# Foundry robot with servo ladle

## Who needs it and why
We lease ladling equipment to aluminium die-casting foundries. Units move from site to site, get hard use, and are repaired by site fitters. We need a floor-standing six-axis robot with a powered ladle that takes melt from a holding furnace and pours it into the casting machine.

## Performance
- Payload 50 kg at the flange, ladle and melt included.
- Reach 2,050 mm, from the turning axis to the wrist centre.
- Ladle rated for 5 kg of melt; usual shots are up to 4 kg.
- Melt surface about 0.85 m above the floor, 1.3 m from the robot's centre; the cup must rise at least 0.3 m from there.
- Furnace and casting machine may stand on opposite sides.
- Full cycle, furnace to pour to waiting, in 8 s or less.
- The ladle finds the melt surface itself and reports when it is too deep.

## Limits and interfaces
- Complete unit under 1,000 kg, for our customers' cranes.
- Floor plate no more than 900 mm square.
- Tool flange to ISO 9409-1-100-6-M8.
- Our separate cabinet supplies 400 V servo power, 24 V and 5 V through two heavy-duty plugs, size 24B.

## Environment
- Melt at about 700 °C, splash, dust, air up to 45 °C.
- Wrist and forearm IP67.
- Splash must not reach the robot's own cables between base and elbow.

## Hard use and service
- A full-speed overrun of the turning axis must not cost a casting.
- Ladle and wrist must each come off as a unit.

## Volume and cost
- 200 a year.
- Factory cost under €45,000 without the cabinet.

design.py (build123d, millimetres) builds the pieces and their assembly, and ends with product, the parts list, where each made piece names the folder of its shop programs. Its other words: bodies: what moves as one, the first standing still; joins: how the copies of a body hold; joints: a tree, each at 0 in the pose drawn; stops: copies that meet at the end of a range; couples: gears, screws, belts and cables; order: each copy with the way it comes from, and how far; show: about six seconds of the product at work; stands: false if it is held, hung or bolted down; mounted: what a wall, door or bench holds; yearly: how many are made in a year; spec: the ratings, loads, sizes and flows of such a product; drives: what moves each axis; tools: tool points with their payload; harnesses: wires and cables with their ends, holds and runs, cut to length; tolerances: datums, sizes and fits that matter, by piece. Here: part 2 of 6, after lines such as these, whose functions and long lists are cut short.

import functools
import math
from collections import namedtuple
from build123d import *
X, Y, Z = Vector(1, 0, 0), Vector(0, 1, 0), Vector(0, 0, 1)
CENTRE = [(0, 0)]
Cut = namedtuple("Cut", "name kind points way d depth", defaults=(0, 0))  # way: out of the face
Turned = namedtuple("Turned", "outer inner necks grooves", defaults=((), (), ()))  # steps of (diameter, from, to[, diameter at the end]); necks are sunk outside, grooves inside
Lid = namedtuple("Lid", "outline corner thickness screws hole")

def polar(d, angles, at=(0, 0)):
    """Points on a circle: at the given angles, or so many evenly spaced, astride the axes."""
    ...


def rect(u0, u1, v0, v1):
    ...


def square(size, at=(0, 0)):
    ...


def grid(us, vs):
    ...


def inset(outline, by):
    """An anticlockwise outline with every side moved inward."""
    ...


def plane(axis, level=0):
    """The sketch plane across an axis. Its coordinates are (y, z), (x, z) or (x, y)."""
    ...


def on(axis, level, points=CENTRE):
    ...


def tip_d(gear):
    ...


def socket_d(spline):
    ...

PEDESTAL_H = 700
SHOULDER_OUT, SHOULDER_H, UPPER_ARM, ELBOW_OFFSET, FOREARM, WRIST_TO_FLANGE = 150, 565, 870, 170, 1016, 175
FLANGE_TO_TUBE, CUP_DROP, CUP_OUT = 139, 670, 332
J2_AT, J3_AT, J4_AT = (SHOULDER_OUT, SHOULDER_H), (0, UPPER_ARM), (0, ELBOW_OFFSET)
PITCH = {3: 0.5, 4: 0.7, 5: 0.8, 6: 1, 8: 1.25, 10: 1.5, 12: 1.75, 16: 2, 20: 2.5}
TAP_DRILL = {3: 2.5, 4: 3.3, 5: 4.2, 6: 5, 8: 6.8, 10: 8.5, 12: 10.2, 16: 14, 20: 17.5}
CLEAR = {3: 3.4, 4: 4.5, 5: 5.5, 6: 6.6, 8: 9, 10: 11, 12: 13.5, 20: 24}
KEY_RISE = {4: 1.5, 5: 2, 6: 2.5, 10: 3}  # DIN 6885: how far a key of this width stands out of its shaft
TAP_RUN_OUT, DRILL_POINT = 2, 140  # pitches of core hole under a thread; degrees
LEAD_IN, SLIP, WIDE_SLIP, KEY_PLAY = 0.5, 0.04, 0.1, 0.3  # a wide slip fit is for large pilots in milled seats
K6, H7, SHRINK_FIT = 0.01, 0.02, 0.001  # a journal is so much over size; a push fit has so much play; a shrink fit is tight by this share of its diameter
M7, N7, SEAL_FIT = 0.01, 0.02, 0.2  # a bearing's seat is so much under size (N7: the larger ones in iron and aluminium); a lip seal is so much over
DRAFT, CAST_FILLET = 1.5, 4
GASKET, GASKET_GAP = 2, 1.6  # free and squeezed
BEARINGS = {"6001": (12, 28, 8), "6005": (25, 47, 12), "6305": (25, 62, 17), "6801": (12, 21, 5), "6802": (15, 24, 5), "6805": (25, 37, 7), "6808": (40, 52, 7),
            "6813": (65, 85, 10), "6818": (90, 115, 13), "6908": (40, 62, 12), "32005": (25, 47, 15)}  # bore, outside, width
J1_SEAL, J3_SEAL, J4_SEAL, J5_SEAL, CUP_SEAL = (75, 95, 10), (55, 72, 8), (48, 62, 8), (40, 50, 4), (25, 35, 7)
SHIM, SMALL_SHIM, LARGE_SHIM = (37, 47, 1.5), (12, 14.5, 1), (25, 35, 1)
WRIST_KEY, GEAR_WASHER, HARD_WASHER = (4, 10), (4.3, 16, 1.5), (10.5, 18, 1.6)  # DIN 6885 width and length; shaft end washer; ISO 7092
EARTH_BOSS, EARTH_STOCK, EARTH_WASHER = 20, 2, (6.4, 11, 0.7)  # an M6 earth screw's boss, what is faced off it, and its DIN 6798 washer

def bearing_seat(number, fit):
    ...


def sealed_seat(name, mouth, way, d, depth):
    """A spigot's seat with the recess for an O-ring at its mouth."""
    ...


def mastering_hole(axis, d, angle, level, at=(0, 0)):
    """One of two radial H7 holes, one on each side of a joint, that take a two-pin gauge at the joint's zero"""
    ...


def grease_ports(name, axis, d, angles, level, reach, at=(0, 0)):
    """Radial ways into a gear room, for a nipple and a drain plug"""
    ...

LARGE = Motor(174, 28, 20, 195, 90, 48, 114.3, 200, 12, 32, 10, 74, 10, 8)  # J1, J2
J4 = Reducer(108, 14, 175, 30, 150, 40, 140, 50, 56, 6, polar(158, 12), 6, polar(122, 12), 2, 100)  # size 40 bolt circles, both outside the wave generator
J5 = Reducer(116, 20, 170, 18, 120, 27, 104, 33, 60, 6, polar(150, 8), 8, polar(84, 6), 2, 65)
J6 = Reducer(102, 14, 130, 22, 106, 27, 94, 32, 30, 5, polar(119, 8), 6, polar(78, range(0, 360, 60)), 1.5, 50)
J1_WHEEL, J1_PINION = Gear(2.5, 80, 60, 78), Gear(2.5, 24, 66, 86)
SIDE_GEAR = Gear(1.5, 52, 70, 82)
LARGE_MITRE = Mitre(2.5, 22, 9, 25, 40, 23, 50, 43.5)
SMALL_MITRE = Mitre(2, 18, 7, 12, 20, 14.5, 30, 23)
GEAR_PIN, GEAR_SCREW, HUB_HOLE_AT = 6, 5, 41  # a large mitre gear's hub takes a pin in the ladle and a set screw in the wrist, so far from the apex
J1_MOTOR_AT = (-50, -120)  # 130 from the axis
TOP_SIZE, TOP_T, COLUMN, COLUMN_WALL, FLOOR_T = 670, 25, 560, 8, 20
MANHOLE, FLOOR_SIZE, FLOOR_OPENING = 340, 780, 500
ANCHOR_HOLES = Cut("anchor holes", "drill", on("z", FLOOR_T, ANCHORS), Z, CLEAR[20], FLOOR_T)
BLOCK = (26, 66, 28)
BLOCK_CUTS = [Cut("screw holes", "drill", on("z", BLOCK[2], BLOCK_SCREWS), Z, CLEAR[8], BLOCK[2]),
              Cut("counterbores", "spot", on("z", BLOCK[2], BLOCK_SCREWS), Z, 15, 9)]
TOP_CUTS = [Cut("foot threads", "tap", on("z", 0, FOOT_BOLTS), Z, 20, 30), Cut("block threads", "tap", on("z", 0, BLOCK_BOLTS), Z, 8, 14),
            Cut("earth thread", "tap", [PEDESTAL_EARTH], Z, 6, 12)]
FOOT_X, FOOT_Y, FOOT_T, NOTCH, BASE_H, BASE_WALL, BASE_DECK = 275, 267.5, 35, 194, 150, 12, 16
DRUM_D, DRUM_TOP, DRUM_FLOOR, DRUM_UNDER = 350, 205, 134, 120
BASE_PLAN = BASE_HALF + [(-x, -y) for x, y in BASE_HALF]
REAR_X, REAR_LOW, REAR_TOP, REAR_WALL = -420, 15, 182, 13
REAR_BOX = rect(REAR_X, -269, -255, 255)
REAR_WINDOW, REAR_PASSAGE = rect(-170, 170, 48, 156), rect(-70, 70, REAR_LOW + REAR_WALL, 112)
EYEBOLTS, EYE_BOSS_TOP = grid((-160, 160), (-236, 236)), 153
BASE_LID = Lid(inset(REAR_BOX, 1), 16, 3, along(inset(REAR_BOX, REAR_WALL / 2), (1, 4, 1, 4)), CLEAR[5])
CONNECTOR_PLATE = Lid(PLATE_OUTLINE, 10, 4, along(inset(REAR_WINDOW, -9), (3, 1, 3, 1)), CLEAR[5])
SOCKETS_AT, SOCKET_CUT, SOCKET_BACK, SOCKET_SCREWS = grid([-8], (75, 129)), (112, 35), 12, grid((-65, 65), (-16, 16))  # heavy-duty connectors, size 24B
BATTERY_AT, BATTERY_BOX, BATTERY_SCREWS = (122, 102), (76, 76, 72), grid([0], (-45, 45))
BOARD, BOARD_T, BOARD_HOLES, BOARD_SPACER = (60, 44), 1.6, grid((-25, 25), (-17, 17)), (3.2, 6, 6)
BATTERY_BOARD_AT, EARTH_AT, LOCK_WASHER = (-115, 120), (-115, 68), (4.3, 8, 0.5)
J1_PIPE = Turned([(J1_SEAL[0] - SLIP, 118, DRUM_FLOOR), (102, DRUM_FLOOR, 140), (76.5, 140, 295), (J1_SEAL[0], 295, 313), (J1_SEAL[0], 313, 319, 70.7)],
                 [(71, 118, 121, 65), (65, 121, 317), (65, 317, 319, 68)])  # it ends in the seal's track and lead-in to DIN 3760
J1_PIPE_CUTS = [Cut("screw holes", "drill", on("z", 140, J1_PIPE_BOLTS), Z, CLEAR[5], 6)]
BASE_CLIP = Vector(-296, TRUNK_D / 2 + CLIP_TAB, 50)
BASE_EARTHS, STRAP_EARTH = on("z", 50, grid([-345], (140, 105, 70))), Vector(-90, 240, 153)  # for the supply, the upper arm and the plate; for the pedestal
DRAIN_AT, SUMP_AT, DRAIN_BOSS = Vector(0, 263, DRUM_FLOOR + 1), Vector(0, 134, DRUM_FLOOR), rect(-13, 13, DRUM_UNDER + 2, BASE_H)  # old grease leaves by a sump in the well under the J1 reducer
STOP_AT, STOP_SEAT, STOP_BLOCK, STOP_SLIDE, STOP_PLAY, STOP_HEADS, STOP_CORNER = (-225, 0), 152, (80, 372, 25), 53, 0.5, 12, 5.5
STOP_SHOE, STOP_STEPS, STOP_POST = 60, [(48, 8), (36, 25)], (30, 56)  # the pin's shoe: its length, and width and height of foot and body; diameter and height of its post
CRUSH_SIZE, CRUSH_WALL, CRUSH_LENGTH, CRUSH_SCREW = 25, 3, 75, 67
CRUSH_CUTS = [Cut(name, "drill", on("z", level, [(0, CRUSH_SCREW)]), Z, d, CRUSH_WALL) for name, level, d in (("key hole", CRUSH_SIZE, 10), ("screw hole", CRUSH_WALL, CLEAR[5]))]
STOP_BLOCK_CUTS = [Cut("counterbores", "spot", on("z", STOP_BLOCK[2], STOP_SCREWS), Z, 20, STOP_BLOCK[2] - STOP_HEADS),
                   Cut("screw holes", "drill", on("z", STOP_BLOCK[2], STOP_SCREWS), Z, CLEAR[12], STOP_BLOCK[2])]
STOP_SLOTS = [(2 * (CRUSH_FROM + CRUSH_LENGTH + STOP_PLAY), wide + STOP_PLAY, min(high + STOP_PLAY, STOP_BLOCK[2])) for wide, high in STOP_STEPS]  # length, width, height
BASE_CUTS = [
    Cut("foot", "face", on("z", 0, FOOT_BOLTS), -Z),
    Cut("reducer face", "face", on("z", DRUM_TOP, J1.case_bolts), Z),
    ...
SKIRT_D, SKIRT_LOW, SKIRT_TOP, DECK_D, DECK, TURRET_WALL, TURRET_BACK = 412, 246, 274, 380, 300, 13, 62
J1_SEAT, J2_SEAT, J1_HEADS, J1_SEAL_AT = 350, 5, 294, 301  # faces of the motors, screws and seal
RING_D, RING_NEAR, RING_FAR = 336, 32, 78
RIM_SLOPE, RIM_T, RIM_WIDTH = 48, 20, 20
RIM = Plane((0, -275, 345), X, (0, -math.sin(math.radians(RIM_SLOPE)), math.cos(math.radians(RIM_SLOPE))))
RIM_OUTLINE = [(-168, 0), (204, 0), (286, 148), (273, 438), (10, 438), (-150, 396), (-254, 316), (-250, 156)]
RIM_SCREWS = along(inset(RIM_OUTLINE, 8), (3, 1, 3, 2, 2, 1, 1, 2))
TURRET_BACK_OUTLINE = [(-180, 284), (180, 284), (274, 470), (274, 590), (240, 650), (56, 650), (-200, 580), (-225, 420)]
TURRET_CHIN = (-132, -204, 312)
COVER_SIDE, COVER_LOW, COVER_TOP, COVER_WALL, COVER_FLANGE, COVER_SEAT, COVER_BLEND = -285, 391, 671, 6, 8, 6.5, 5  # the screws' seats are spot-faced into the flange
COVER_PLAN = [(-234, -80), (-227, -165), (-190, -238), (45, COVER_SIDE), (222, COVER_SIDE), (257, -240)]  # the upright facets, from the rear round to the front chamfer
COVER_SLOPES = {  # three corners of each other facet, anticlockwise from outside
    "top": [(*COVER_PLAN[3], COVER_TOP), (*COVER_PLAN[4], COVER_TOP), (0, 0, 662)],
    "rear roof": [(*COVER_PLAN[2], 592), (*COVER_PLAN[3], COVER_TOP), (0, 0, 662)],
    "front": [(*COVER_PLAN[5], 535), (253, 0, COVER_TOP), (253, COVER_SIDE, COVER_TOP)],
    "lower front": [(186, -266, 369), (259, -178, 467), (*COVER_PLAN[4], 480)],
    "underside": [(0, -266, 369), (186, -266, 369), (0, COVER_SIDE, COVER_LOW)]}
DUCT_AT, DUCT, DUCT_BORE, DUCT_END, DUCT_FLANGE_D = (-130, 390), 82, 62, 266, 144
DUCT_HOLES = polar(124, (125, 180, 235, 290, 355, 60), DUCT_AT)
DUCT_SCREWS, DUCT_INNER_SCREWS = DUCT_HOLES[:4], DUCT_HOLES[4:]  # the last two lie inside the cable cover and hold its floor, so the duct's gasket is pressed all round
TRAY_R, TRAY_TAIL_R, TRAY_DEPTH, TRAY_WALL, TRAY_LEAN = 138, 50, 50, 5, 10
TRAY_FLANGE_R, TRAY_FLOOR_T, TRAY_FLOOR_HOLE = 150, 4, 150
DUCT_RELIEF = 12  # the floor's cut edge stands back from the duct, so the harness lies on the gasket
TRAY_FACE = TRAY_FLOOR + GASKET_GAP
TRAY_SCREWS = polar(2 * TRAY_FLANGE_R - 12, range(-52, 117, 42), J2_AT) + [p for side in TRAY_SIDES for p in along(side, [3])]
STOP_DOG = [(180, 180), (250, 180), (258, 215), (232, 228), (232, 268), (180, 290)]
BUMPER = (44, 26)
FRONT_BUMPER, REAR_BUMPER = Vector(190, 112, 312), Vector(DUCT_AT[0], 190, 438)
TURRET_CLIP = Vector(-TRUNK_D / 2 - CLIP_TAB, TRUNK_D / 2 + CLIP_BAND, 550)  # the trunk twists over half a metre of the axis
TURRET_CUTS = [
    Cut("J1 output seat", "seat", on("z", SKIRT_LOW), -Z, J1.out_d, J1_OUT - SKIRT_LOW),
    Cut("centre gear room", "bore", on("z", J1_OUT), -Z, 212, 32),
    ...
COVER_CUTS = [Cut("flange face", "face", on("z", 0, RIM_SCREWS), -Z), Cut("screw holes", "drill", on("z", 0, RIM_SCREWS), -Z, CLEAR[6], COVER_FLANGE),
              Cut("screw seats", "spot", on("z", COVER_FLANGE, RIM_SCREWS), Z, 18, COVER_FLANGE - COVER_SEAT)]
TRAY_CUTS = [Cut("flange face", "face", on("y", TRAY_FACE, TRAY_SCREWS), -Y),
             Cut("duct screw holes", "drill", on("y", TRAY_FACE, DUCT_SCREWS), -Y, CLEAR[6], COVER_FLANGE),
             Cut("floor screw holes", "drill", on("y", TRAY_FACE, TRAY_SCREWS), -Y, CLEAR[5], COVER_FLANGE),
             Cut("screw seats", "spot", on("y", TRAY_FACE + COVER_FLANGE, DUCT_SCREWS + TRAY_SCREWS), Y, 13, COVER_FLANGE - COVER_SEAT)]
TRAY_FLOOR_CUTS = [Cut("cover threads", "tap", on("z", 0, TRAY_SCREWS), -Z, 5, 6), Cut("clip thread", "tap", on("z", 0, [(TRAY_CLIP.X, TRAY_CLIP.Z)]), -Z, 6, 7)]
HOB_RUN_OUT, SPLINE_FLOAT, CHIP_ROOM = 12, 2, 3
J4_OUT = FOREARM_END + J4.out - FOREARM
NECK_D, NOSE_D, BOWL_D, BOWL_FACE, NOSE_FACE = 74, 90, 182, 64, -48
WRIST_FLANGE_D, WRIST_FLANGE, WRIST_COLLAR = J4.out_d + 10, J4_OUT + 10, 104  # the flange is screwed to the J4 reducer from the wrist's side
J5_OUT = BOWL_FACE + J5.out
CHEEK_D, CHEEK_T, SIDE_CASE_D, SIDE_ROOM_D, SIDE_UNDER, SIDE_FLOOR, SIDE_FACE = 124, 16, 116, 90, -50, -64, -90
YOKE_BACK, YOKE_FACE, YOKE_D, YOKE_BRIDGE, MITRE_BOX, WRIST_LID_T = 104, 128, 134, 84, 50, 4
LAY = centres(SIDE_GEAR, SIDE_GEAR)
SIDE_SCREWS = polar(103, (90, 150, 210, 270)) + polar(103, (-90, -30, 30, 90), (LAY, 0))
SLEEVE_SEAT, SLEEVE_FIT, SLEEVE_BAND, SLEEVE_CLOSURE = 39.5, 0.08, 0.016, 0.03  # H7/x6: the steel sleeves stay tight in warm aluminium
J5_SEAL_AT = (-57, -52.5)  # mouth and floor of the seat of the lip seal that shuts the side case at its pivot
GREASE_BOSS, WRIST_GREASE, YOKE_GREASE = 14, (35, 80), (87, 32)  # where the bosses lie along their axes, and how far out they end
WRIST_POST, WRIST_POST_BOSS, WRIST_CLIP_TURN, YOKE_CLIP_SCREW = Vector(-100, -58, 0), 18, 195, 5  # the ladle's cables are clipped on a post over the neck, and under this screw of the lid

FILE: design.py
WRIST_CUTS = [
    Cut("screw face", "face", on("x", WRIST_FLANGE, J4.out_bolts), X),
    Cut("J4 output seat", "seat", on("x", J4_OUT - 4), -X, J4.out_d, 4),
    Cut("bearing seat", "seat", on("x", J4_OUT), -X, bearing_seat("6305", N7), -J4_OUT - 51),
    Cut("mitre way", "bore", on("x", -51), -X, 59.5, 33),
    Cut("J4 output holes", "drill", on("x", J4_OUT, J4.out_bolts), -X, CLEAR[6], WRIST_FLANGE - J4_OUT + 3),
    Cut("reducer face", "face", on("y", BOWL_FACE, J5.case_bolts), Y),
    Cut("reducer seat", "seat", on("y", BOWL_FACE), Y, J5.pilot, J5.sunk + 1),
    Cut("mitre room", "bore", on("y", BOWL_FACE - J5.sunk - 1), Y, 70, 73),
    Cut("reducer threads", "tap", on("y", BOWL_FACE, J5.case_bolts), Y, 6, 14),
    Cut("nose face", "face", on("y", NOSE_FACE), -Y),
    Cut("sleeve seat", "seat", on("y", NOSE_FACE), -Y, SLEEVE_SEAT, 22),
    Cut("post face", "face", [WRIST_POST], -Y),
    Cut("post thread", "tap", [WRIST_POST], -Y, 5, 11),
    *grease_ports("J5 grease ports", "y", 2 * WRIST_GREASE[1], (90, 270), WRIST_GREASE[0], 46),
    mastering_hole("x", WRIST_FLANGE_D, 90, (J4_OUT + WRIST_FLANGE) / 2),
    mastering_hole("y", BOWL_D, 90, BOWL_FACE - 10)]
YOKE_CUTS = [
    Cut("lid face", "face", on("y", SIDE_FACE, SIDE_SCREWS), -Y),
    Cut("gear rooms", "bore", on("y", SIDE_FACE, [(0, 0), (LAY, 0)]), -Y, SIDE_ROOM_D, SIDE_FLOOR - SIDE_FACE),
    Cut("bearing seat", "seat", on("y", SIDE_FLOOR), -Y, bearing_seat("6808", N7), BEARINGS["6808"][2]),
    Cut("seal seat", "seat", on("y", J5_SEAL_AT[0]), -Y, J5_SEAL[1], J5_SEAL_AT[1] - J5_SEAL_AT[0]),
    Cut("sleeve way", "bore", on("y", J5_SEAL_AT[1]), -Y, 44, 4),
    Cut("sleeve relief", "bore", on("y", SIDE_FLOOR, [(LAY, 0)]), -Y, 40.5, NOSE_FACE - SIDE_FLOOR),
    Cut("sleeve seat", "seat", on("y", SIDE_FLOOR, [(LAY, 0)]), -Y, SLEEVE_SEAT, 56),
    Cut("lid threads", "tap", on("y", SIDE_FACE, SIDE_SCREWS), -Y, 5, 12),
    Cut("cap face", "face", on("y", J5_OUT + CHEEK_T), Y),
    Cut("J5 output face", "face", on("y", J5_OUT), -Y),
    *sealed_seat("cap seat", on("y", J5_OUT + CHEEK_T), Y, J5.hole, CHEEK_T + 4),
    Cut("J5 output holes", "drill", on("y", J5_OUT + CHEEK_T, J5.out_bolts), Y, CLEAR[8], CHEEK_T + 3),
    Cut("reducer face", "face", on("x", YOKE_FACE), X),
    Cut("reducer seat", "seat", on("x", YOKE_FACE), X, J6.pilot, J6.sunk + 1),
    Cut("mitre room", "bore", on("x", YOKE_FACE - J6.sunk - 1), X, 41, 33),
    Cut("reducer threads", "tap", on("x", YOKE_FACE, J6.case_bolts), X, 5, 11),
    *grease_ports("side case grease ports", "y", SIDE_CASE_D, (270, 90), -77, 38, (LAY / 2, 0)),
    *grease_ports("J6 grease ports", "x", 2 * YOKE_GREASE[1], (270, 90), YOKE_GREASE[0], 15),
    mastering_hole("y", CHEEK_D, 90, J5_OUT + CHEEK_T / 2),
    mastering_hole("x", YOKE_D, 90, (YOKE_BACK + YOKE_FACE) / 2)]
WRIST_SPACER = Turned([(bearing_seat("6305", N7) - SLIP, J4_OUT, -68)], [(bearing_seat("6808", -H7), J4_OUT, -122), (55, -122, -68)])
# A sleeve is pressed in and drawn out by its flange; pressing takes up the play of its inner bearing seat. The seal's track passes through the 6808
SLEEVE_SHANK, SLEEVE_TRACK = SLEEVE_SEAT + SLEEVE_FIT, J5_SEAL[0] - WIDE_SLIP
SLEEVE = Turned([(38.2, 31, 33, SLEEVE_SHANK), (SLEEVE_SHANK, 33, 48), (SLEEVE_SHANK, 48, 50, SLEEVE_TRACK), (SLEEVE_TRACK, 50, 57), (40 + K6, 57, 64), (43.5, 64, 65), (70, 65, 69)],
                [(bearing_seat("6001", -SLEEVE_CLOSURE), 31, 39), (23, 39, 61), (bearing_seat("6001", M7), 61, 69)])
SLEEVE_GRIP = sum(SLEEVE.outer[1][1:]) / 2  # the middle of the pressed shank
SLEEVE_CUTS = [Cut("puller threads", "tap", on("z", 69, polar(58, 3)), Z, 5, 6)]
CROSS_SHAFT, CROSS_KEYS = Turned([(12 + K6, 15, 39), (15, 39, 61), (12 + K6, 61, 81.5)]), [SMALL_MITRE.key_at, 75.5]
CROSS_SHAFT_CUTS = [Cut("end thread", "tap", on("z", end), way, 4, 10) for end, way in ((CROSS_SHAFT.outer[0][1], -Z), (CROSS_SHAFT.outer[-1][2], Z))]
SIDE_BLANK = Turned([(tip_d(SIDE_GEAR), SIDE_GEAR.start, SIDE_GEAR.end)], [(12, SIDE_GEAR.start, SIDE_GEAR.end)])
WRIST_CAP = Turned([(J5.hole - SLIP, J5_OUT - 4, J5_OUT + CHEEK_T), (112, J5_OUT + CHEEK_T, J5_OUT + CHEEK_T + 4)])
WRIST_CAP_CUTS = [Cut("screw holes", "drill", on("z", J5_OUT + CHEEK_T + 4, J5.out_bolts), Z, CLEAR[8], 4)]
J6_OUT = YOKE_FACE + J6.out
FLANGE_D, FLANGE_RECESS, FLANGE_BOLTS, FLANGE_DOWEL = 125, 63, polar(100, range(0, 360, 60)), polar(100, [270])  # ISO 9409-1-100-6-M8
TOOL_FLANGE = Turned([(J6.hole - SLIP, J6_OUT - 4, J6_OUT), (FLANGE_D, J6_OUT, WRIST_TO_FLANGE)])
TOOL_FLANGE_CUTS = [
    Cut("centring recess", "seat", on("z", WRIST_TO_FLANGE), Z, FLANGE_RECESS, 6),
    Cut("screw holes", "drill", on("z", WRIST_TO_FLANGE, J6.out_bolts), Z, CLEAR[6], 15),
    Cut("counterbores", "spot", on("z", WRIST_TO_FLANGE, J6.out_bolts), Z, 11, 7),
    Cut("tool threads", "tap", on("z", WRIST_TO_FLANGE, FLANGE_BOLTS), Z, 8, 18),
    Cut("dowel hole", "ream", on("z", WRIST_TO_FLANGE, FLANGE_DOWEL), Z, 8, 9),
    mastering_hole("z", FLANGE_D, 90, (J6_OUT + WRIST_TO_FLANGE) / 2)]

# ---------------------------------------------------------------- ladle: the origin is where J6 meets the tube's axis
BOX_BACK, BOX_FRONT, BOX_HALF, BOX_LOW, BOX_TOP = -58, 120, 76, -58, 186
BACK_T, BOX_FLOOR_T, BOX_TOP_T, WRAP_T, WRAP_R, BOX_CORNER = 22, 12, 10, 2, 3, 4
BOX_PLAN = rect(BOX_BACK, BOX_FRONT - WRAP_T - WIDE_SLIP, WRAP_T - BOX_HALF, BOX_HALF - WRAP_T)
BOX_FLOOR, BOX_ROOF, BACK_FACE = BOX_LOW + BOX_FLOOR_T, BOX_TOP - BOX_TOP_T, BOX_BACK + BACK_T
BREAK_T, MOUNT_T, BOX_PILOT = 10, 16, 80
ADAPTER_END = FLANGE_TO_TUBE + BOX_BACK - MOUNT_T
HEAT_BREAK = Turned([(FLANGE_D, 0, BREAK_T)], [(FLANGE_RECESS + 0.4, 0, BREAK_T)])
HEAT_BREAK_CUTS = [Cut("screw and dowel holes", "drill", on("z", BREAK_T, FLANGE_BOLTS + FLANGE_DOWEL), Z, CLEAR[8], BREAK_T)]
ADAPTER = Turned([(FLANGE_RECESS - SLIP, -5, BREAK_T), (FLANGE_D, BREAK_T, ADAPTER_END), (BOX_PILOT - SLIP, ADAPTER_END, ADAPTER_END + MOUNT_T + 4)],
                 [(48, -5, 24), (68, 24, ADAPTER_END + MOUNT_T + 4)])
ADAPTER_BOLTS, ADAPTER_HEADS = polar(100, (30, 90, 150, 210, 330)), 27
ADAPTER_CUTS = [
    Cut("counterbores", "spot", on("z", ADAPTER_END, FLANGE_BOLTS), Z, 15, ADAPTER_END - ADAPTER_HEADS),
    Cut("screw holes", "drill", on("z", ADAPTER_HEADS, FLANGE_BOLTS), Z, CLEAR[8], ADAPTER_HEADS - BREAK_T),
    Cut("plate threads", "tap", on("z", ADAPTER_END, ADAPTER_BOLTS), Z, 8, 21),
    Cut("dowel hole", "ream", on("z", BREAK_T, FLANGE_DOWEL), -Z, 8, 11)]
# The whole ladle comes off the mount plate by four screws beside the adapter
MOUNT_OUTLINE, MOUNT_BOLTS, MOUNT_DOWEL = rect(WRAP_T - BOX_HALF, BOX_HALF - WRAP_T, -63, 63), grid((-64, 64), (-36, 52)), [(50, 0)]
MOUNT_CUTS = [
    Cut("pilot seat", "seat", on("x", BOX_BACK), X, BOX_PILOT, MOUNT_T + 1),
    Cut("screw holes", "drill", on("x", BOX_BACK, ADAPTER_BOLTS + MOUNT_BOLTS), X, CLEAR[8], MOUNT_T),
    Cut("counterbores", "spot", on("x", BOX_BACK, ADAPTER_BOLTS), X, 15, 9),
    Cut("dowel hole", "ream", on("x", BOX_BACK, MOUNT_DOWEL), X, 6, 9)]
KNEE, KNEE_T, KNEES_AT = [(BACK_FACE, BOX_FLOOR), (75, BOX_FLOOR), (75, -22), (-12, 110), (BACK_FACE, 110)], 12, (-66, 66)  # gussets from back to floor
KNEE_FOOT, KNEE_BACK = (5, 62), (8, 96)  # places of their screws
KNEE_CUTS = [Cut("floor threads", "tap", on("y", BOX_FLOOR, grid(KNEE_FOOT, [0])), -Y, 6, 15), Cut("back threads", "tap", on("x", BACK_FACE, grid(KNEE_BACK, [0])), -X, 6, 17)]
FLOOR_SCREWS, ROOF_SCREWS = grid([BOX_BACK + BACK_T / 2], (-45, 45)), grid([BOX_BACK + BACK_T / 2], (-50, 0, 50))
WRAP_SCREWS_X, WRAP_LOW, WRAP_HIGH = (-20, 95), BOX_LOW + BOX_FLOOR_T / 2, BOX_TOP - BOX_TOP_T / 2
BOX_LID = Lid(rect(BOX_BACK, BOX_PLAN[1][0], BOX_LOW, BOX_TOP), 2, WRAP_T, grid(WRAP_SCREWS_X, (WRAP_LOW, WRAP_HIGH)), CLEAR[4])
NECK_BOLTS, TUBE_BOLTS, GEARMOTOR_BOLTS, CAP_BOLTS = polar(74, range(0, 360, 90)), polar(122, 6), polar(82, 4), polar(74, 4)
GEARMOTOR = (70, 8, 64, 70, 60, 190)  # flange, its thickness, gear diameter and length, motor size, length in all
GROMMET_AT, ROOF_CLIP_AT, CLIP_POST = (62, 46), (8, -18), Turned([(16, 0, 39)], [(CLEAR[6], 0, 39)])
ROOF_CLIP_TURN, SIDE_CLIP_AT, GROMMET_BORE, GROMMET_HOLE = -20, (58, 60), 13, 28
BACK_CLIP_AT = (0, 130)  # the foil sleeve begins again here
RATING_PLATE, RATING_PLATE_T = rect(-58, 58, 64, 94), 2
BACK_CUTS = [
    Cut("adapter seat", "seat", on("x", BOX_BACK), -X, BOX_PILOT, 5),
    Cut("mount threads", "tap", on("x", BOX_BACK, MOUNT_BOLTS), -X, 8, BACK_T + 3),
    Cut("dowel hole", "ream", on("x", BOX_BACK, MOUNT_DOWEL), -X, 6, 12),
    Cut("gusset screw holes", "drill", on("x", BOX_BACK, grid(KNEES_AT, KNEE_BACK)), -X, CLEAR[6], BACK_T),
    Cut("counterbores", "spot", on("x", BOX_BACK, grid(KNEES_AT, KNEE_BACK)), -X, 11, 7),
    Cut("clip thread", "tap", on("x", BOX_BACK, [BACK_CLIP_AT]), -X, 6, 12),
    Cut("floor threads", "tap", on("z", BOX_FLOOR, FLOOR_SCREWS), -Z, 8, 17),
    Cut("roof threads", "tap", on("z", BOX_ROOF, ROOF_SCREWS), Z, 6, 13)]
PROBE_BOARD_AT = (82, 0)
PROBE_BOARD_SCREWS = [(PROBE_BOARD_AT[0] + u, PROBE_BOARD_AT[1] + v) for u, v in BOARD_HOLES]
BOX_FLOOR_CUTS = [
    Cut("pilot seat", "seat", on("z", BOX_FLOOR), Z, 60, BOX_FLOOR_T + 1),
    Cut("back screw holes", "drill", on("z", BOX_FLOOR, FLOOR_SCREWS), Z, CLEAR[8], BOX_FLOOR_T),
    Cut("gusset screw holes", "drill", on("z", BOX_FLOOR, grid(KNEE_FOOT, KNEES_AT)), Z, CLEAR[6], BOX_FLOOR_T),
    Cut("neck threads", "tap", on("z", BOX_FLOOR, NECK_BOLTS), Z, 6, 14),
    Cut("gear motor threads", "tap", on("z", BOX_FLOOR, GEARMOTOR_BOLTS), Z, 5, 14),
    Cut("board threads", "tap", on("z", BOX_FLOOR, PROBE_BOARD_SCREWS), Z, 3, 7),
    *[Cut("wrap threads", "tap", on("y", side * (BOX_HALF - WRAP_T), grid(WRAP_SCREWS_X, [WRAP_LOW])), Y * side, 4, 10) for side in (-1, 1)]]
BOX_TOP_CUTS = [
    Cut("grommet hole", "bore", on("z", BOX_TOP, [GROMMET_AT]), Z, GROMMET_HOLE, BOX_TOP_T + 1),
    Cut("back screw holes", "drill", on("z", BOX_TOP, ROOF_SCREWS), Z, CLEAR[6], BOX_TOP_T),
    Cut("clip thread", "tap", on("z", BOX_TOP, [ROOF_CLIP_AT]), Z, 6, 12),
    *[Cut("wrap threads", "tap", on("y", side * (BOX_HALF - WRAP_T), grid(WRAP_SCREWS_X, [WRAP_HIGH])), Y * side, 4, 10) for side in (-1, 1)]]
TUBE_D, TUBE_WALL, TUBE_FLANGE_D, NECK_H, HEAD_HALF, HEAD_LID_T = 100, 5, 140, 30, 50, 3
TUBE_TOP, TUBE_LOW = BOX_LOW - NECK_H, HEAD_HALF + NECK_H - CUP_DROP  # the tube's flange faces
NECK = Turned([(60 - SLIP, -4, 0), (88, 0, 20), (TUBE_FLANGE_D, 20, NECK_H), (90 - SLIP, NECK_H, NECK_H + 3)], [(42, -4, 19.5), (BEARINGS["6005"][1], 19.5, NECK_H + 3)])
NECK_HEADS, FLOAT = 26, 0.8  # a shim fixes the lower bearing; the upper one floats either way as the tube warms
NECK_CUTS = [Cut("screw holes", "drill", on("z", NECK_H + 3, NECK_BOLTS), Z, CLEAR[6], NECK_H + 3),
             Cut("counterbores", "spot", on("z", NECK_H + 3, NECK_BOLTS), Z, 11, NECK_H + 3 - NECK_HEADS),
             Cut("flange threads", "tap", on("z", NECK_H, TUBE_BOLTS), Z, 8, 13)]
TUBE_SOCKET, SAFETY_WASHER = 12, (8.4, 13, 1.2)  # conical washers keep the hot lower flange tight
TUBE_FLANGE = Turned([(TUBE_FLANGE_D, 0, 10), (106, 10, 28)], [(90, 0, 3.1), (42, 3.1, TUBE_SOCKET), (TUBE_D + 0.3, TUBE_SOCKET, 28)])
TUBE_FLANGE_CUTS = [Cut("screw holes", "drill", on("z", 0, TUBE_BOLTS), -Z, CLEAR[8], 10)]
COUPLING_BORE, COUPLING_KEY, COUPLING_D, COUPLING_PIN, COUPLING_PIN_AT, LADLE_SHAFT_TOP = 16, 5, 32, 6, -70, -62
# The coupling is pinned to the long shaft; the motor's keyed shaft slides in it, with more room than the upper bearing has
COUPLING = Turned([(COUPLING_D, -78, -48)], [(25, -78, LADLE_SHAFT_TOP), (COUPLING_BORE, LADLE_SHAFT_TOP, -48)])
COUPLING_CUTS = [Cut("pin hole", "ream", [Vector(0, COUPLING_D / 2, COUPLING_PIN_AT)], Y, COUPLING_PIN, COUPLING_D + 1)]
LADLE_SHAFT = Turned([(25 + K6, 23 - CUP_DROP, TUBE_LOW + 3), (28, TUBE_LOW + 3, TUBE_TOP - 3 + FLOAT), (25 + K6, TUBE_TOP - 3 + FLOAT, -78),
                      (25 - SLIP, -78, LADLE_SHAFT_TOP)], [(20, 23 - CUP_DROP, LADLE_SHAFT_TOP)])  # a tube spares the wrist, and the hot gear head breathes through it
LADLE_SHAFT_CUTS = [Cut("gear pin hole", "ream", [Vector(0, 12.5, HUB_HOLE_AT - CUP_DROP)], Y, GEAR_PIN, 26),
                    Cut("coupling pin hole", "ream", [Vector(0, 12.5, COUPLING_PIN_AT)], Y, COUPLING_PIN, 26)]
GEAR_SPACER = Turned([(30, 0, NECK.inner[-1][1] + SHIM[2])], [(25.1, 0, NECK.inner[-1][1] + SHIM[2])])
HEAD_LID = Lid(square(2 * HEAD_HALF), 4, HEAD_LID_T, square(80), CLEAR[6])
GEAR_HEAD_CUTS = [
    Cut("neck seat", "seat", on("z", HEAD_HALF), Z, 60, 18),
    Cut("gear room", "bore", on("z", HEAD_LID_T - HEAD_HALF), -Z, 80, 80),
    Cut("drain", "tap", on("x", -HEAD_HALF), -X, 6, 13),
    Cut("neck threads", "tap", on("z", HEAD_HALF, NECK_BOLTS), Z, 6, 11),
    Cut("cross bore", "seat", on("y", HEAD_HALF), Y, 60, 2 * HEAD_HALF + 1),
    *[Cut("cap threads", "tap", on("y", side * HEAD_HALF, CAP_BOLTS), Y * side, 6, 13) for side in (-1, 1)],
    Cut("lid threads", "tap", on("z", HEAD_LID_T - HEAD_HALF, HEAD_LID.screws), -Z, 6, 12)]
HEAD_CAP = Turned([(60 - SLIP, 36, HEAD_HALF), (88, HEAD_HALF, 60), (56, 60, 66)], [(bearing_seat("32005", N7), 36, 52.5), (40, 52.5, 55)])
HEAD_NOSE = Turned([(60 - SLIP, 46, HEAD_HALF), (88, HEAD_HALF, 60), (56, 60, 112)], [(bearing_seat("32005", N7), 46, 65), (40, 65, 68), (28, 68, 105), (CUP_SEAL[1], 105, 112)])
CAP_HOLES = Cut("screw holes", "drill", on("z", 60, CAP_BOLTS), Z, CLEAR[6], 10)
HEAD_CAP_CUTS = [CAP_HOLES, Cut("grease port", "tap", on("z", HEAD_CAP.outer[-1][2]), Z, 6, 13)]
HEAD_NOSE_CUTS = [CAP_HOLES, mastering_hole("z", HEAD_NOSE.outer[-1][0], 180, 98)]
CUP_SHAFT = Turned([(25 + K6, -51, -36), (30, -36, 22), (25 + K6, 22, 113), (25 - SLIP, 113, 158)])
CUP_PIN_AT, CUP_FLAT, CUP_FLAT_FROM, CUP_SCREWS = 143, 4, 192, (208, 232)
# Dowels take the cup's weight as it tips; heat-resisting bolts hold it down, and a plate whose ends are bent up against their flats locks them
CUP_DOWEL, CUP_DOWELS, CUP_BOLT, LOCK_PLATE = (6, 20), grid((-12, 12), [220]), (8, 25, 13, 5.3), (16, 1, 5)  # bolt: thread, length, flats, head; plate: width, thickness, tabs
# Collar, pinned hub, waist and the head that the cup lies on. It is bored on past the shaft, which stems the heat from the cup
CUP_HUB, CUP_WAIST, CUP_HEAD = 42, 33, 50
CUP_BRACKET = Turned([(68, 114, 124), (68, 124, 132, CUP_HUB), (CUP_HUB, 132, 152), (CUP_HUB, 152, 158, CUP_WAIST), (CUP_WAIST, 158, 171), (CUP_WAIST, 171, 186, CUP_HEAD),
                      (CUP_HEAD, 186, 216), (CUP_HEAD, 216, 241, 38)], [(25, 114, 190)])
CUP_SHAFT_CUTS = [Cut("pin hole", "ream", [Vector(12.5, 0, CUP_PIN_AT)], X, 8, 26),
                  *[Cut("gear pin hole", "ream", [way * 12.5 + Z * HUB_HOLE_AT], way, GEAR_PIN, 26) for way in on("z", 0, polar(2, [90 + 180 / LARGE_MITRE.teeth]))]]
CUP_BRACKET_CUTS = [Cut("pin hole", "ream", [Vector(CUP_HUB / 2, 0, CUP_PIN_AT)], X, 8, CUP_HUB + 1),
                    Cut("cup threads", "tap", on("y", CUP_FLAT, grid([0], CUP_SCREWS)), Y, 8, 16),
                    Cut("dowel holes", "ream", on("y", CUP_FLAT, CUP_DOWELS), Y, CUP_DOWEL[0], CUP_DOWEL[1] / 2),
                    mastering_hole("z", CUP_BRACKET.outer[0][0], 180, 119)]
CUP_D, CUP_DEPTH, CUP_WALL, CUP_LEAN, CUP_ROUND, EAR_T, EAR_HALF, SPOUT = 178, 153, 5, 31, 64, 12, 22, (72, 60, 32)
GUARD_H, GUARD_FROM = 20, 34  # the rim rises from here to the ear, and runs on along it as two cheeks
PROBE_Z, PROBE_BAR, PROBE_ARM, PROBE_BAR_FROM, PROBE_LEG_END = -467, 35, (15, 30), 158, -90
PROBES_AT = [(0, 182), (0, 278), (-72, 278)]
PROBE_RISES = (0, 0, 10)  # level, common and too-deep probe: the last is set higher in its collars
PROBE_D, PROBE_TOP, PROBE_END, PROBE_THREAD = 10, -240, -756, 15
PROBE_TIP = Turned([(3, -48, -20, 19), (19, -20, 4), (19, 4, PROBE_THREAD, 15)])
PROBE_TIP_CUTS = [Cut("rod thread", "tap", on("z", PROBE_THREAD), Z, PROBE_D, PROBE_THREAD + 3)]
PROBE_CAP = Turned([(18, -PROBE_THREAD, 26)])
PROBE_CAP_CUTS = [Cut("rod thread", "tap", on("z", -PROBE_THREAD), -Z, PROBE_D, PROBE_THREAD + 3), Cut("terminal thread", "tap", on("z", 26), Z, 4, 10)]
BUSH = (16, 16, 22, 3)  # shank and its length, flange and its thickness
COLLAR = Turned([(20, 0, 10)], [(PROBE_D + 0.1, 0, 10)])  # DIN 705
COLLAR_CUTS = [Cut("set screw thread", "tap", [Vector(10, 0, 5)], X, 5, 7)]
PROBE_BAR_CUTS = [Cut("bush holes", "drill", on("z", PROBE_Z + PROBE_BAR / 2, PROBES_AT[:2]), Z, BUSH[0] + 0.5, PROBE_BAR)]
PROBE_LEG_CUTS = [Cut("bush hole", "drill", on("z", PROBE_Z + PROBE_BAR / 2, PROBES_AT[2:]), Z, BUSH[0] + 0.5, PROBE_BAR)]


# ---------------------------------------------------------------- features, added to the part that is being built
def outline_sketch(where, outline, corner=0):
    with BuildSketch(where) as sketch:
        Polygon(*outline, align=None)
        if corner:
            fillet(sketch.vertices(), corner)
    return sketch.sketch


def raise_to(sketch, axis, start, end, taper=0, mode=Mode.ADD):
    way = plane(axis, end).origin - plane(axis, start).origin
    extrude(sketch, way.length, dir=way.normalized(), taper=taper, mode=mode)


def slab(axis, outline, start, end, corner=0, mode=Mode.ADD):
    """An outline with round corners, extruded along an axis."""
    raise_to(outline_sketch(plane(axis, start), outline, corner), axis, start, end, mode=mode)


def drafted(axis, outline, start, end, corner, angle=DRAFT, mode=Mode.ADD):
    """The same with sides that lean in."""
    way = plane(axis, end).origin - plane(axis, start).origin
    with BuildPart() as body:
        slab(axis, outline, start, end, corner)
        sides = [face for face in body.faces() if abs(face.normal_at().dot(way)) < 0.01]
        draft(sides, Plane(plane(axis, start).origin, z_dir=way), angle)
    add(body.part, mode=mode)


def ridged(way, level, angle=DRAFT):
    """Drafts the side that looks this way: it keeps its level on the parting, Z 0, and leans in above and below."""
    for side in (Z, -Z):
        split(bisect_by=Plane(way * level, z_dir=way + side * math.tan(math.radians(angle))), keep=Keep.BOTTOM)


def discs(axis, d, start, end, points=CENTRE, mode=Mode.ADD):
    with BuildSketch(plane(axis, start)) as sketch:
        with Locations(*points):
            Circle(d / 2)
    raise_to(sketch.sketch, axis, start, end, mode=mode)


def spun(axis, profile, at=(0, 0), corner=0, mode=Mode.ADD):
    """A closed profile of (diameter, level), revolved about an axis."""
    origin, way = on(axis, 0, [at])[0], {"x": X, "y": Y, "z": Z}[axis]
    out = -Y if axis == "z" else -Z
    with BuildSketch(Plane(origin, out, out.cross(way))) as sketch:
        Polygon(*[(d / 2, level) for d, level in profile], align=None)
        if corner:
            fillet([v for v in sketch.vertices() if v.X > 0.01], corner)
    revolve(sketch.sketch, Axis(origin, way), mode=mode)


def contour(steps, inside=False):
    """The corners (diameter, z) of turned steps, with a lead-in on every square outside edge."""
    points, sign = [], -1 if inside else 1
    for k, (d, start, end, *last) in enumerate(steps):
        if last:
            points += [(d, start), (last[0], end)]
            continue
        before = sign * (d - (steps[k - 1][3:] or steps[k - 1])[0]) if k else math.inf
        after = sign * (d - steps[k + 1][0]) if k + 1 < len(steps) else math.inf
        eased = d - sign * 2 * LEAD_IN
        points += [(eased, start), (d, start + LEAD_IN)] if before > 3 * LEAD_IN else [(d, start)]
        points += [(d, end - LEAD_IN), (eased, end)] if after > 3 * LEAD_IN else [(d, end)]
    return [p for k, p in enumerate(points) if not k or p != points[k - 1]]


def bore_contour(piece):
    """The inner contour of a turned piece. A blind bore opens toward -z."""
    points, top = contour(piece.inner, inside=True), piece.outer[-1][2]
    if not points:
        return [(0, piece.outer[0][1]), (0, top)]
    d, _, floor = piece.inner[-1][:3]
    return points if floor == top else points[:-2] + [(d, floor), (0, floor), (0, top)]


def turn(piece):
    spun("z", contour(piece.outer) + bore_contour(piece)[::-1])
    for d, start, end in piece.necks:
        spun("z", rect(d, 2 * d, start, end), mode=Mode.SUBTRACT)
    for groove in piece.grooves:
        discs("z", *groove, mode=Mode.SUBTRACT)


def hole_profile(cut):
    """(diameter, level) of a machined hole whose mouth is at level 0."""
    d, depth = cut.d, cut.depth
    point = lambda drill: drill / 2 / math.tan(math.radians(DRILL_POINT / 2))
    if cut.kind == "seat":
        return [(d + 2 * LEAD_IN, 0), (d, -LEAD_IN), (d, -depth), (0, -depth)]
    if cut.kind == "drill":
        return [(d, 0), (d, -depth), (0, -depth - point(d))]
    if cut.kind in ("tap", "ream"):
        core, deep = (TAP_DRILL[d], depth + TAP_RUN_OUT * PITCH[d]) if cut.kind == "tap" else (d - 0.2, depth + 1)
        return [(d, 0), (d, -depth), (core, -depth), (core, -deep), (0, -deep - point(core))]
    return [(d, 0), (d, -depth), (0, -depth)]


def hole_pattern(cut):
    with BuildPart() as hole:
        spun("z", [(0, 0), *hole_profile(cut)])
    return [Plane(p, z_dir=cut.way).location * hole.solid() for p in cut.points]


def machine(cuts):
    """Seats, bores, holes and threads, each as a pattern. Milled faces are drawn at their finished level."""
    holes = [hole for cut in cuts if cut.kind != "face" for hole in hole_pattern(cut)]
    if holes:
        add(holes, mode=Mode.SUBTRACT)


def half_tooth(module, teeth, backlash, r):
    """Half the angle of a 20 degree involute tooth at a radius."""
    pitch, angle = module * teeth / 2, math.radians(20)
    involute = lambda a: math.tan(a) - a
    return math.degrees((math.pi * module / 2 - backlash) / (2 * pitch) + involute(angle) - involute(math.acos(min(pitch * math.cos(angle) / r, 1))))


def flank(module, teeth, backlash):
    """(radius, half the tooth's angle) at the root and at three points of the involute."""
    pitch = module * teeth / 2
    root, tip = pitch - 1.25 * module, pitch + module
    low = max(pitch * math.cos(math.radians(20)), root)
    return [(r, half_tooth(module, teeth, backlash, r)) for r in (root, low, low + 0.4 * (tip - low), tip)]


def backlash(gear):
    return 0.05 * gear.module


def cut_teeth(gear):
    """The gaps of a spur gear; a tooth stands on +x."""
    step = 180 / gear.teeth
    side = [polar(2 * r, [half])[0] for r, half in flank(gear.module, gear.teeth, backlash(gear))]
    other = [polar(2 * r, [2 * step - half])[0] for r, half in flank(gear.module, gear.teeth, backlash(gear))]
    with BuildSketch() as gap:
        with BuildLine():
            ThreePointArc(*side[1:])
            ThreePointArc(*other[1:])
            Polyline(side[3], polar(tip_d(gear) + 4, [step])[0], other[3])
            Polyline(*dict.fromkeys([side[1], side[0], other[0], other[1]]))
        make_face()
    with BuildPart() as cutter:
        raise_to(Pos(0, 0, gear.start) * gap.sketch, "z", gear.start, gear.end)
    with PolarLocations(0, gear.teeth):
        add(cutter.part, mode=Mode.SUBTRACT)


def socket_outline(spline):
    """The broached hole that a spline slides in; a gap lies on +x."""
    module, teeth = spline[:2]
    side = [(d, half_tooth(module, teeth, -backlash(spline), d / 2)) for d in (socket_d(spline) + k * module for k in (-0.2, 1, 2, 3))]
    gap = [(d, -half) for d, half in side] + side[::-1]
    return [polar(d, [360 * k / teeth + half])[0] for k in range(teeth) for d, half in gap]


def keyway_depth(bore, key):
    return bore / 2 + KEY_RISE[key] + KEY_PLAY


def keyway(bore, key, start, end):
    slab("z", rect(0, keyway_depth(bore, key), -key / 2, key / 2), start, end, mode=Mode.SUBTRACT)


def key_floor(bore, key):
    return bore / 2 + KEY_RISE[key] - key


def parallel_key(bore, key, length, middle=0):
    """DIN 6885 A, as it lies in a shaft along z, toward +x."""
    with BuildPart() as part:
        with BuildSketch(plane("x", key_floor(bore, key))):
            with Locations((0, middle)):
                SlotOverall(length, key, rotation=90)
        extrude(amount=key)
    return part.part


def keyed_shaft(piece, bore, keys, cuts=(), socket=None):
    with BuildPart() as part:
        turn(piece)
        add([parallel_key(bore, *WRIST_KEY, middle) for middle in keys], mode=Mode.SUBTRACT)
        machine(cuts)
        if socket:
            slab("z", socket_outline(socket), socket.start, socket.end + SPLINE_FLOAT, mode=Mode.SUBTRACT)
    return part.part


def faceted(corners, wall=0, mouth=None):
    """The faceted body over these corners; with a wall, the room inside it, open at the face that looks toward mouth."""
    with BuildPart() as body:
        ConvexPolyhedron([tuple(c) for c in corners])
        for facet in list(body.faces()) if wall else []:
            if facet.normal_at().dot(mouth) < 0.999:
                split(bisect_by=Plane(facet.center(), z_dir=facet.normal_at()).offset(-wall), keep=Keep.BOTTOM)
    return body.part


def link_sketch(where, a, a_r, b, b_r):
    """Two circles and the tangents between them."""
    heading = math.degrees(math.atan2(b[1] - a[1], b[0] - a[0]))
    spread = math.degrees(math.acos((a_r - b_r) / math.dist(a, b)))
    first = polar(2 * a_r, (heading + spread, heading + 180, heading - spread), a)
    second = polar(2 * b_r, (heading - spread, heading, heading + spread), b)
    with BuildSketch(where) as sketch:
        with BuildLine():
            ThreePointArc(*first)
            Line(first[2], second[0])
            ThreePointArc(*second)
            Line(second[2], first[0])
        make_face()
    return sketch.sketch


def turned(piece, cuts=()):
    with BuildPart() as part:
        turn(piece)
        machine(cuts)
    return part.part


def machined(casting, cuts):
    with BuildPart() as part:
        add(casting)
        machine(cuts)
    return part.part


def flat_lid(lid):
    with BuildPart() as part:
        slab("z", lid.outline, 0, lid.thickness, lid.corner)
        discs("z", lid.hole, 0, lid.thickness, lid.screws, Mode.SUBTRACT)
    return part.part


def gasket(lid, width):
    with BuildPart() as part:
        slab("z", lid.outline, 0, GASKET, lid.corner)
        slab("z", inset(lid.outline, width), 0, GASKET, max(lid.corner - width, 4), Mode.SUBTRACT)
        discs("z", lid.hole, 0, GASKET, lid.screws, Mode.SUBTRACT)
    return part.part


# ---------------------------------------------------------------- pedestal and base
def pedestal_floor_blank():
    with BuildPart() as part:
        slab("z", square(FLOOR_SIZE), 0, FLOOR_T, 60)
        slab("z", square(FLOOR_OPENING), 0, FLOOR_T, 40, Mode.SUBTRACT)
    return part.part


def make_pedestal_floor():
    return machined(pedestal_floor_blank(), [ANCHOR_HOLES])


def make_pedestal_wall():
    with BuildPart() as part:
        slab("z", rect(-COLUMN / 2, COLUMN / 2 - COLUMN_WALL, FLOOR_T, PEDESTAL_H - TOP_T), 0, COLUMN_WALL)
    return part.part


def pedestal_top_blank():
    with BuildPart() as part:
        slab("z", square(TOP_SIZE), -TOP_T, 0, 6)
        discs("z", MANHOLE, -TOP_T, 0, mode=Mode.SUBTRACT)
    return part.part


def make_pedestal_top():
    return machined(pedestal_top_blank(), TOP_CUTS)


def make_locating_block():
    with BuildPart() as part:
        Box(*BLOCK, align=(Align.CENTER, Align.CENTER, Align.MIN))
        machine(BLOCK_CUTS)
    return part.part

@functools.cache
def base_room():
    with BuildPart() as room:
        drafted("z", inset(BASE_PLAN, BASE_WALL), 0, BASE_H - BASE_DECK, 10)
        discs("z", DRUM_D, DRUM_UNDER, BASE_H, mode=Mode.SUBTRACT)
        fillet(room.edges().group_by(Axis.Z)[-1], CAST_FILLET)
        discs("z", 44, DRUM_UNDER, BASE_H, EYEBOLTS, Mode.SUBTRACT)
        for rib in (rect(150, FOOT_X, -5, 5), rect(-5, 5, 150, FOOT_Y), rect(-5, 5, -FOOT_Y, -150)):
            slab("z", rib, 60, BASE_H, mode=Mode.SUBTRACT)
        slab("y", DRAIN_BOSS, 150, FOOT_Y, CAST_FILLET, Mode.SUBTRACT)
        slab("z", inset(REAR_BOX, REAR_WALL), REAR_LOW + REAR_WALL, REAR_TOP, 6)
        fillet(room.edges(Select.LAST).group_by(Axis.Z)[0], CAST_FILLET)
        slab("x", REAR_PASSAGE, -290, -240, 15)
        slab("x", REAR_WINDOW, REAR_X, REAR_X + 20, 8)
        discs("z", 22, REAR_LOW, BASE_CLIP.Z, [(BASE_CLIP.X, BASE_CLIP.Y)], Mode.SUBTRACT)
        discs("z", EARTH_BOSS, REAR_LOW, BASE_EARTHS[0].Z + EARTH_STOCK, [(p.X, p.Y) for p in BASE_EARTHS], Mode.SUBTRACT)
    return room.part


@functools.cache
def base_casting():
    with BuildPart() as part:
        drafted("z", BASE_PLAN, 0, BASE_H, 15)
        fillet(part.edges().group_by(Axis.Z)[-1], 8)
        drafted("z", rect(-FOOT_X, FOOT_X, -FOOT_Y, FOOT_Y), 0, FOOT_T + 2, 12)
        spun("z", [(0, BASE_H), (DRUM_D + 12, BASE_H), (DRUM_D + 2, BASE_H + 5), (DRUM_D, DRUM_TOP), (0, DRUM_TOP)])
        discs("z", 38, BASE_H - 5, EYE_BOSS_TOP, EYEBOLTS)
        discs("z", EARTH_BOSS, BASE_H - 5, STRAP_EARTH.Z + EARTH_STOCK, [(STRAP_EARTH.X, STRAP_EARTH.Y)])
        drafted("z", [(STOP_AT[0] + u * (STOP_BLOCK[0] + 2), v * (STOP_BLOCK[1] + 6)) for u, v in square(1)], BASE_H - 5, STOP_SEAT, 10)
        slab("z", REAR_BOX, REAR_LOW, REAR_TOP, BASE_LID.corner)
        add(base_room(), mode=Mode.SUBTRACT)
    return part.part


def make_base():
    return machined(base_casting(), BASE_CUTS)


def make_stop_block():
    with BuildPart() as part:
        Box(*STOP_BLOCK, align=(Align.CENTER, Align.CENTER, Align.MIN))
        for length, width, height in STOP_SLOTS:
            with BuildSketch():
                RectangleRounded(width, length, STOP_CORNER)
            extrude(amount=height, mode=Mode.SUBTRACT)
        machine(STOP_BLOCK_CUTS)
    return part.part


def make_stop_pin():
    with BuildPart() as part:
        for wide, high in STOP_STEPS:
            Box(wide, STOP_SHOE, high, align=(Align.CENTER, Align.CENTER, Align.MIN))
        discs("z", STOP_POST[0], 0, STOP_POST[1])
    return part.part


def make_crush_tube():
    section = square(CRUSH_SIZE, (0, CRUSH_SIZE / 2))
    with BuildPart() as part:
        slab("y", section, 0, CRUSH_LENGTH, 2 * CRUSH_WALL)
        slab("y", inset(section, CRUSH_WALL), 0, CRUSH_LENGTH, CRUSH_WALL, Mode.SUBTRACT)
        machine(CRUSH_CUTS)
    return part.part


def make_base_lid():
    return flat_lid(BASE_LID)


def make_base_gasket():
    return gasket(BASE_LID, REAR_WALL)


def around(places, pattern):
    return [(x + u, y + v) for x, y in places for u, v in pattern]


PLATE_M4 = around(SOCKETS_AT, SOCKET_SCREWS) + around([BATTERY_AT], BATTERY_SCREWS)
PLATE_CUTS = [Cut("socket, battery box and earth threads", "tap", on("z", CONNECTOR_PLATE.thickness, PLATE_M4 + [EARTH_AT]), Z, 4, 6),
              Cut("board threads", "tap", on("z", CONNECTOR_PLATE.thickness, around([BATTERY_BOARD_AT], BOARD_HOLES)), Z, 3, 6)]


def connector_plate_blank():
    with BuildPart() as part:
        add(flat_lid(CONNECTOR_PLATE))
        with BuildSketch():
            with Locations(*SOCKETS_AT):
                RectangleRounded(*SOCKET_CUT, 3)
            with Locations(BATTERY_AT):
                Circle(10)
        extrude(amount=CONNECTOR_PLATE.thickness, mode=Mode.SUBTRACT)
    return part.part


def make_connector_plate():
    return machined(connector_plate_blank(), PLATE_CUTS)


def make_connector_gasket():
    return gasket(CONNECTOR_PLATE, 18)


def make_j1_pipe():
    return turned(J1_PIPE, J1_PIPE_CUTS)


# ---------------------------------------------------------------- turret
TURRET_CORNERS = [*on(RIM, -RIM_T / 2, inset(RIM_OUTLINE, 6)), *on("y", TURRET_BACK, TURRET_BACK_OUTLINE),
                  *on("z", TURRET_BACK_OUTLINE[0][1], polar(DECK_D + 8, range(180, 361, 30))), TURRET_CHIN]


@functools.cache
def turret_room():
    with BuildPart() as room:
        add(faceted(TURRET_CORNERS, TURRET_WALL, RIM.z_dir))
        split(bisect_by=plane("z", DECK), keep=Keep.TOP)
        split(bisect_by=RIM.offset(-RIM_T), keep=Keep.BOTTOM)
        slab(RIM, inset(RIM_OUTLINE, RIM_WIDTH), -RIM_T, 0, 12)
        slab("y", square(DUCT_BORE, DUCT_AT), 30, DUCT_END, 20)
        discs("y", RING_D, RING_NEAR, RING_FAR, [J2_AT], Mode.SUBTRACT)
        slab("y", square(LARGE.size, J2_AT), J2_SEAT, RING_FAR, LARGE.corner, Mode.SUBTRACT)
        slab("z", square(LARGE.size, J1_MOTOR_AT), SKIRT_TOP, J1_SEAT, LARGE.corner, Mode.SUBTRACT)
        discs("z", 84, 318, J1_SEAT + 1)
        discs("z", 132, SKIRT_TOP, 318, mode=Mode.SUBTRACT)
        discs("z", tip_d(J1_PINION) + 7, J1_SEAT - J1_PINION.end - 3, J1_SEAT, [J1_MOTOR_AT])
        discs("y", 20, TURRET_CLIP.Y, TURRET_BACK, [(TURRET_CLIP.X, TURRET_CLIP.Z)], Mode.SUBTRACT)
    return room.part


@functools.cache
def turret_casting():
    with BuildPart() as part:
        spun("z", [(0, SKIRT_LOW), (SKIRT_D, SKIRT_LOW), (SKIRT_D - 2, SKIRT_TOP), (DECK_D, DECK), (0, DECK)], corner=4)
        add(faceted(TURRET_CORNERS))
        fillet(part.edges(Select.NEW), CAST_FILLET)
        slab(RIM, RIM_OUTLINE, -RIM_T - 6, 0, 24)
        discs("y", RING_D, RING_NEAR, RING_FAR, [J2_AT])
        slab("y", square(DUCT, DUCT_AT), 50, DUCT_END - 5, 24)
        discs("y", DUCT_FLANGE_D, DUCT_END - 14, DUCT_END, [DUCT_AT])
        slab("x", [(50, 290), (135, 290), (220, 355), (50, 355)], DUCT_AT[0] - 6, DUCT_AT[0] + 6)
        discs("z", BUMPER[0], DUCT_AT[1], REAR_BUMPER.Z, [(REAR_BUMPER.X, REAR_BUMPER.Y)])
        slab("y", [(110, 262), (FRONT_BUMPER.X - 25, 262), (FRONT_BUMPER.X, 286), (FRONT_BUMPER.X, 336), (160, 336), (110, 295)], FRONT_BUMPER.Y - 22, FRONT_BUMPER.Y + 22, 5)
        slab("y", STOP_DOG, -30, 30, 6)
        add(turret_room(), mode=Mode.SUBTRACT)
    return part.part


def make_turret():
    return machined(turret_casting(), TURRET_CUTS)


def hood(wall):
    """The shoulder cover's facets, standing on its flange; with a wall, the room inside them."""
    upright = [[(*a, 0), (*b, 0), (*b, COVER_TOP)] for a, b in zip(COVER_PLAN, COVER_PLAN[1:])]
    with BuildPart() as body:
        slab("z", RIM_OUTLINE, 0 if wall else COVER_FLANGE, COVER_TOP)
        for corners in [*upright, *COVER_SLOPES.values()]:
            a, b, c = (RIM.offset(GASKET_GAP).to_local_coords(Vector(p)) for p in corners)
            split(bisect_by=Plane(a, z_dir=(b - a).cross(c - a)).offset(-wall), keep=Keep.BOTTOM)
        fillet([edge for group in body.edges().group_by(Axis.Z)[1:] for edge in group], COVER_BLEND)
    return body.part


@functools.cache
def shoulder_cover_casting():
    with BuildPart() as part:
        drafted("z", RIM_OUTLINE, 0, COVER_FLANGE, 24, 3)
        add(hood(0))
        add(hood(COVER_WALL), mode=Mode.SUBTRACT)
    return part.part


def make_shoulder_cover():
    return machined(shoulder_cover_casting(), COVER_CUTS)


def make_shoulder_gasket():
    return gasket(Lid(RIM_OUTLINE, 24, GASKET, RIM_SCREWS, CLEAR[6]), RIM_WIDTH - 2)


def tray_body(wall):
    lean = TRAY_LEAN * (TRAY_DEPTH - wall) / TRAY_DEPTH
    with BuildPart() as body:
        loft([link_sketch(plane("y", TRAY_FACE + rise), J2_AT, TRAY_R - wall - 2 * less, DUCT_AT, TRAY_TAIL_R - wall - less / 2)
              for rise, less in ((0, 0), (TRAY_DEPTH - wall, lean))], ruled=True)
        fillet(body.edges().group_by(Axis.Y)[-1], 16 - wall)
    return body.part


def tray_outline(where):
    return link_sketch(where, J2_AT, TRAY_FLANGE_R, DUCT_AT, DUCT_FLANGE_D / 2)


@functools.cache
def cable_cover_casting():
    with BuildPart() as part:
        add(tray_body(0))
        raise_to(tray_outline(plane("y", TRAY_FACE)), "y", TRAY_FACE, TRAY_FACE + COVER_FLANGE, taper=3)
        add(tray_body(TRAY_WALL), mode=Mode.SUBTRACT)
    return part.part


def make_cable_cover():
    return machined(cable_cover_casting(), TRAY_CUTS)


def cover_floor_blank():
    with BuildPart() as part:
        extrude(tray_outline(Plane.XY), TRAY_FLOOR_T)
        discs("z", TRAY_FLOOR_HOLE, 0, TRAY_FLOOR_T, [J2_AT], Mode.SUBTRACT)
        slab("z", square(DUCT_BORE + 2 * DUCT_RELIEF, DUCT_AT), 0, TRAY_FLOOR_T, 34, Mode.SUBTRACT)
        discs("z", CLEAR[6], 0, TRAY_FLOOR_T, DUCT_HOLES, Mode.SUBTRACT)
    return part.part


def make_cover_floor():
    return machined(cover_floor_blank(), TRAY_FLOOR_CUTS)


def make_cover_gasket():
    with BuildPart() as part:
        extrude(tray_outline(Plane.XY), GASKET)
        extrude(link_sketch(Plane.XY, J2_AT, TRAY_R - TRAY_WALL, DUCT_AT, TRAY_TAIL_R - TRAY_WALL), GASKET, mode=Mode.SUBTRACT)
        discs("z", CLEAR[6], 0, GASKET, DUCT_SCREWS, Mode.SUBTRACT)
        discs("z", CLEAR[5], 0, GASKET, TRAY_SCREWS, Mode.SUBTRACT)
    return part.part
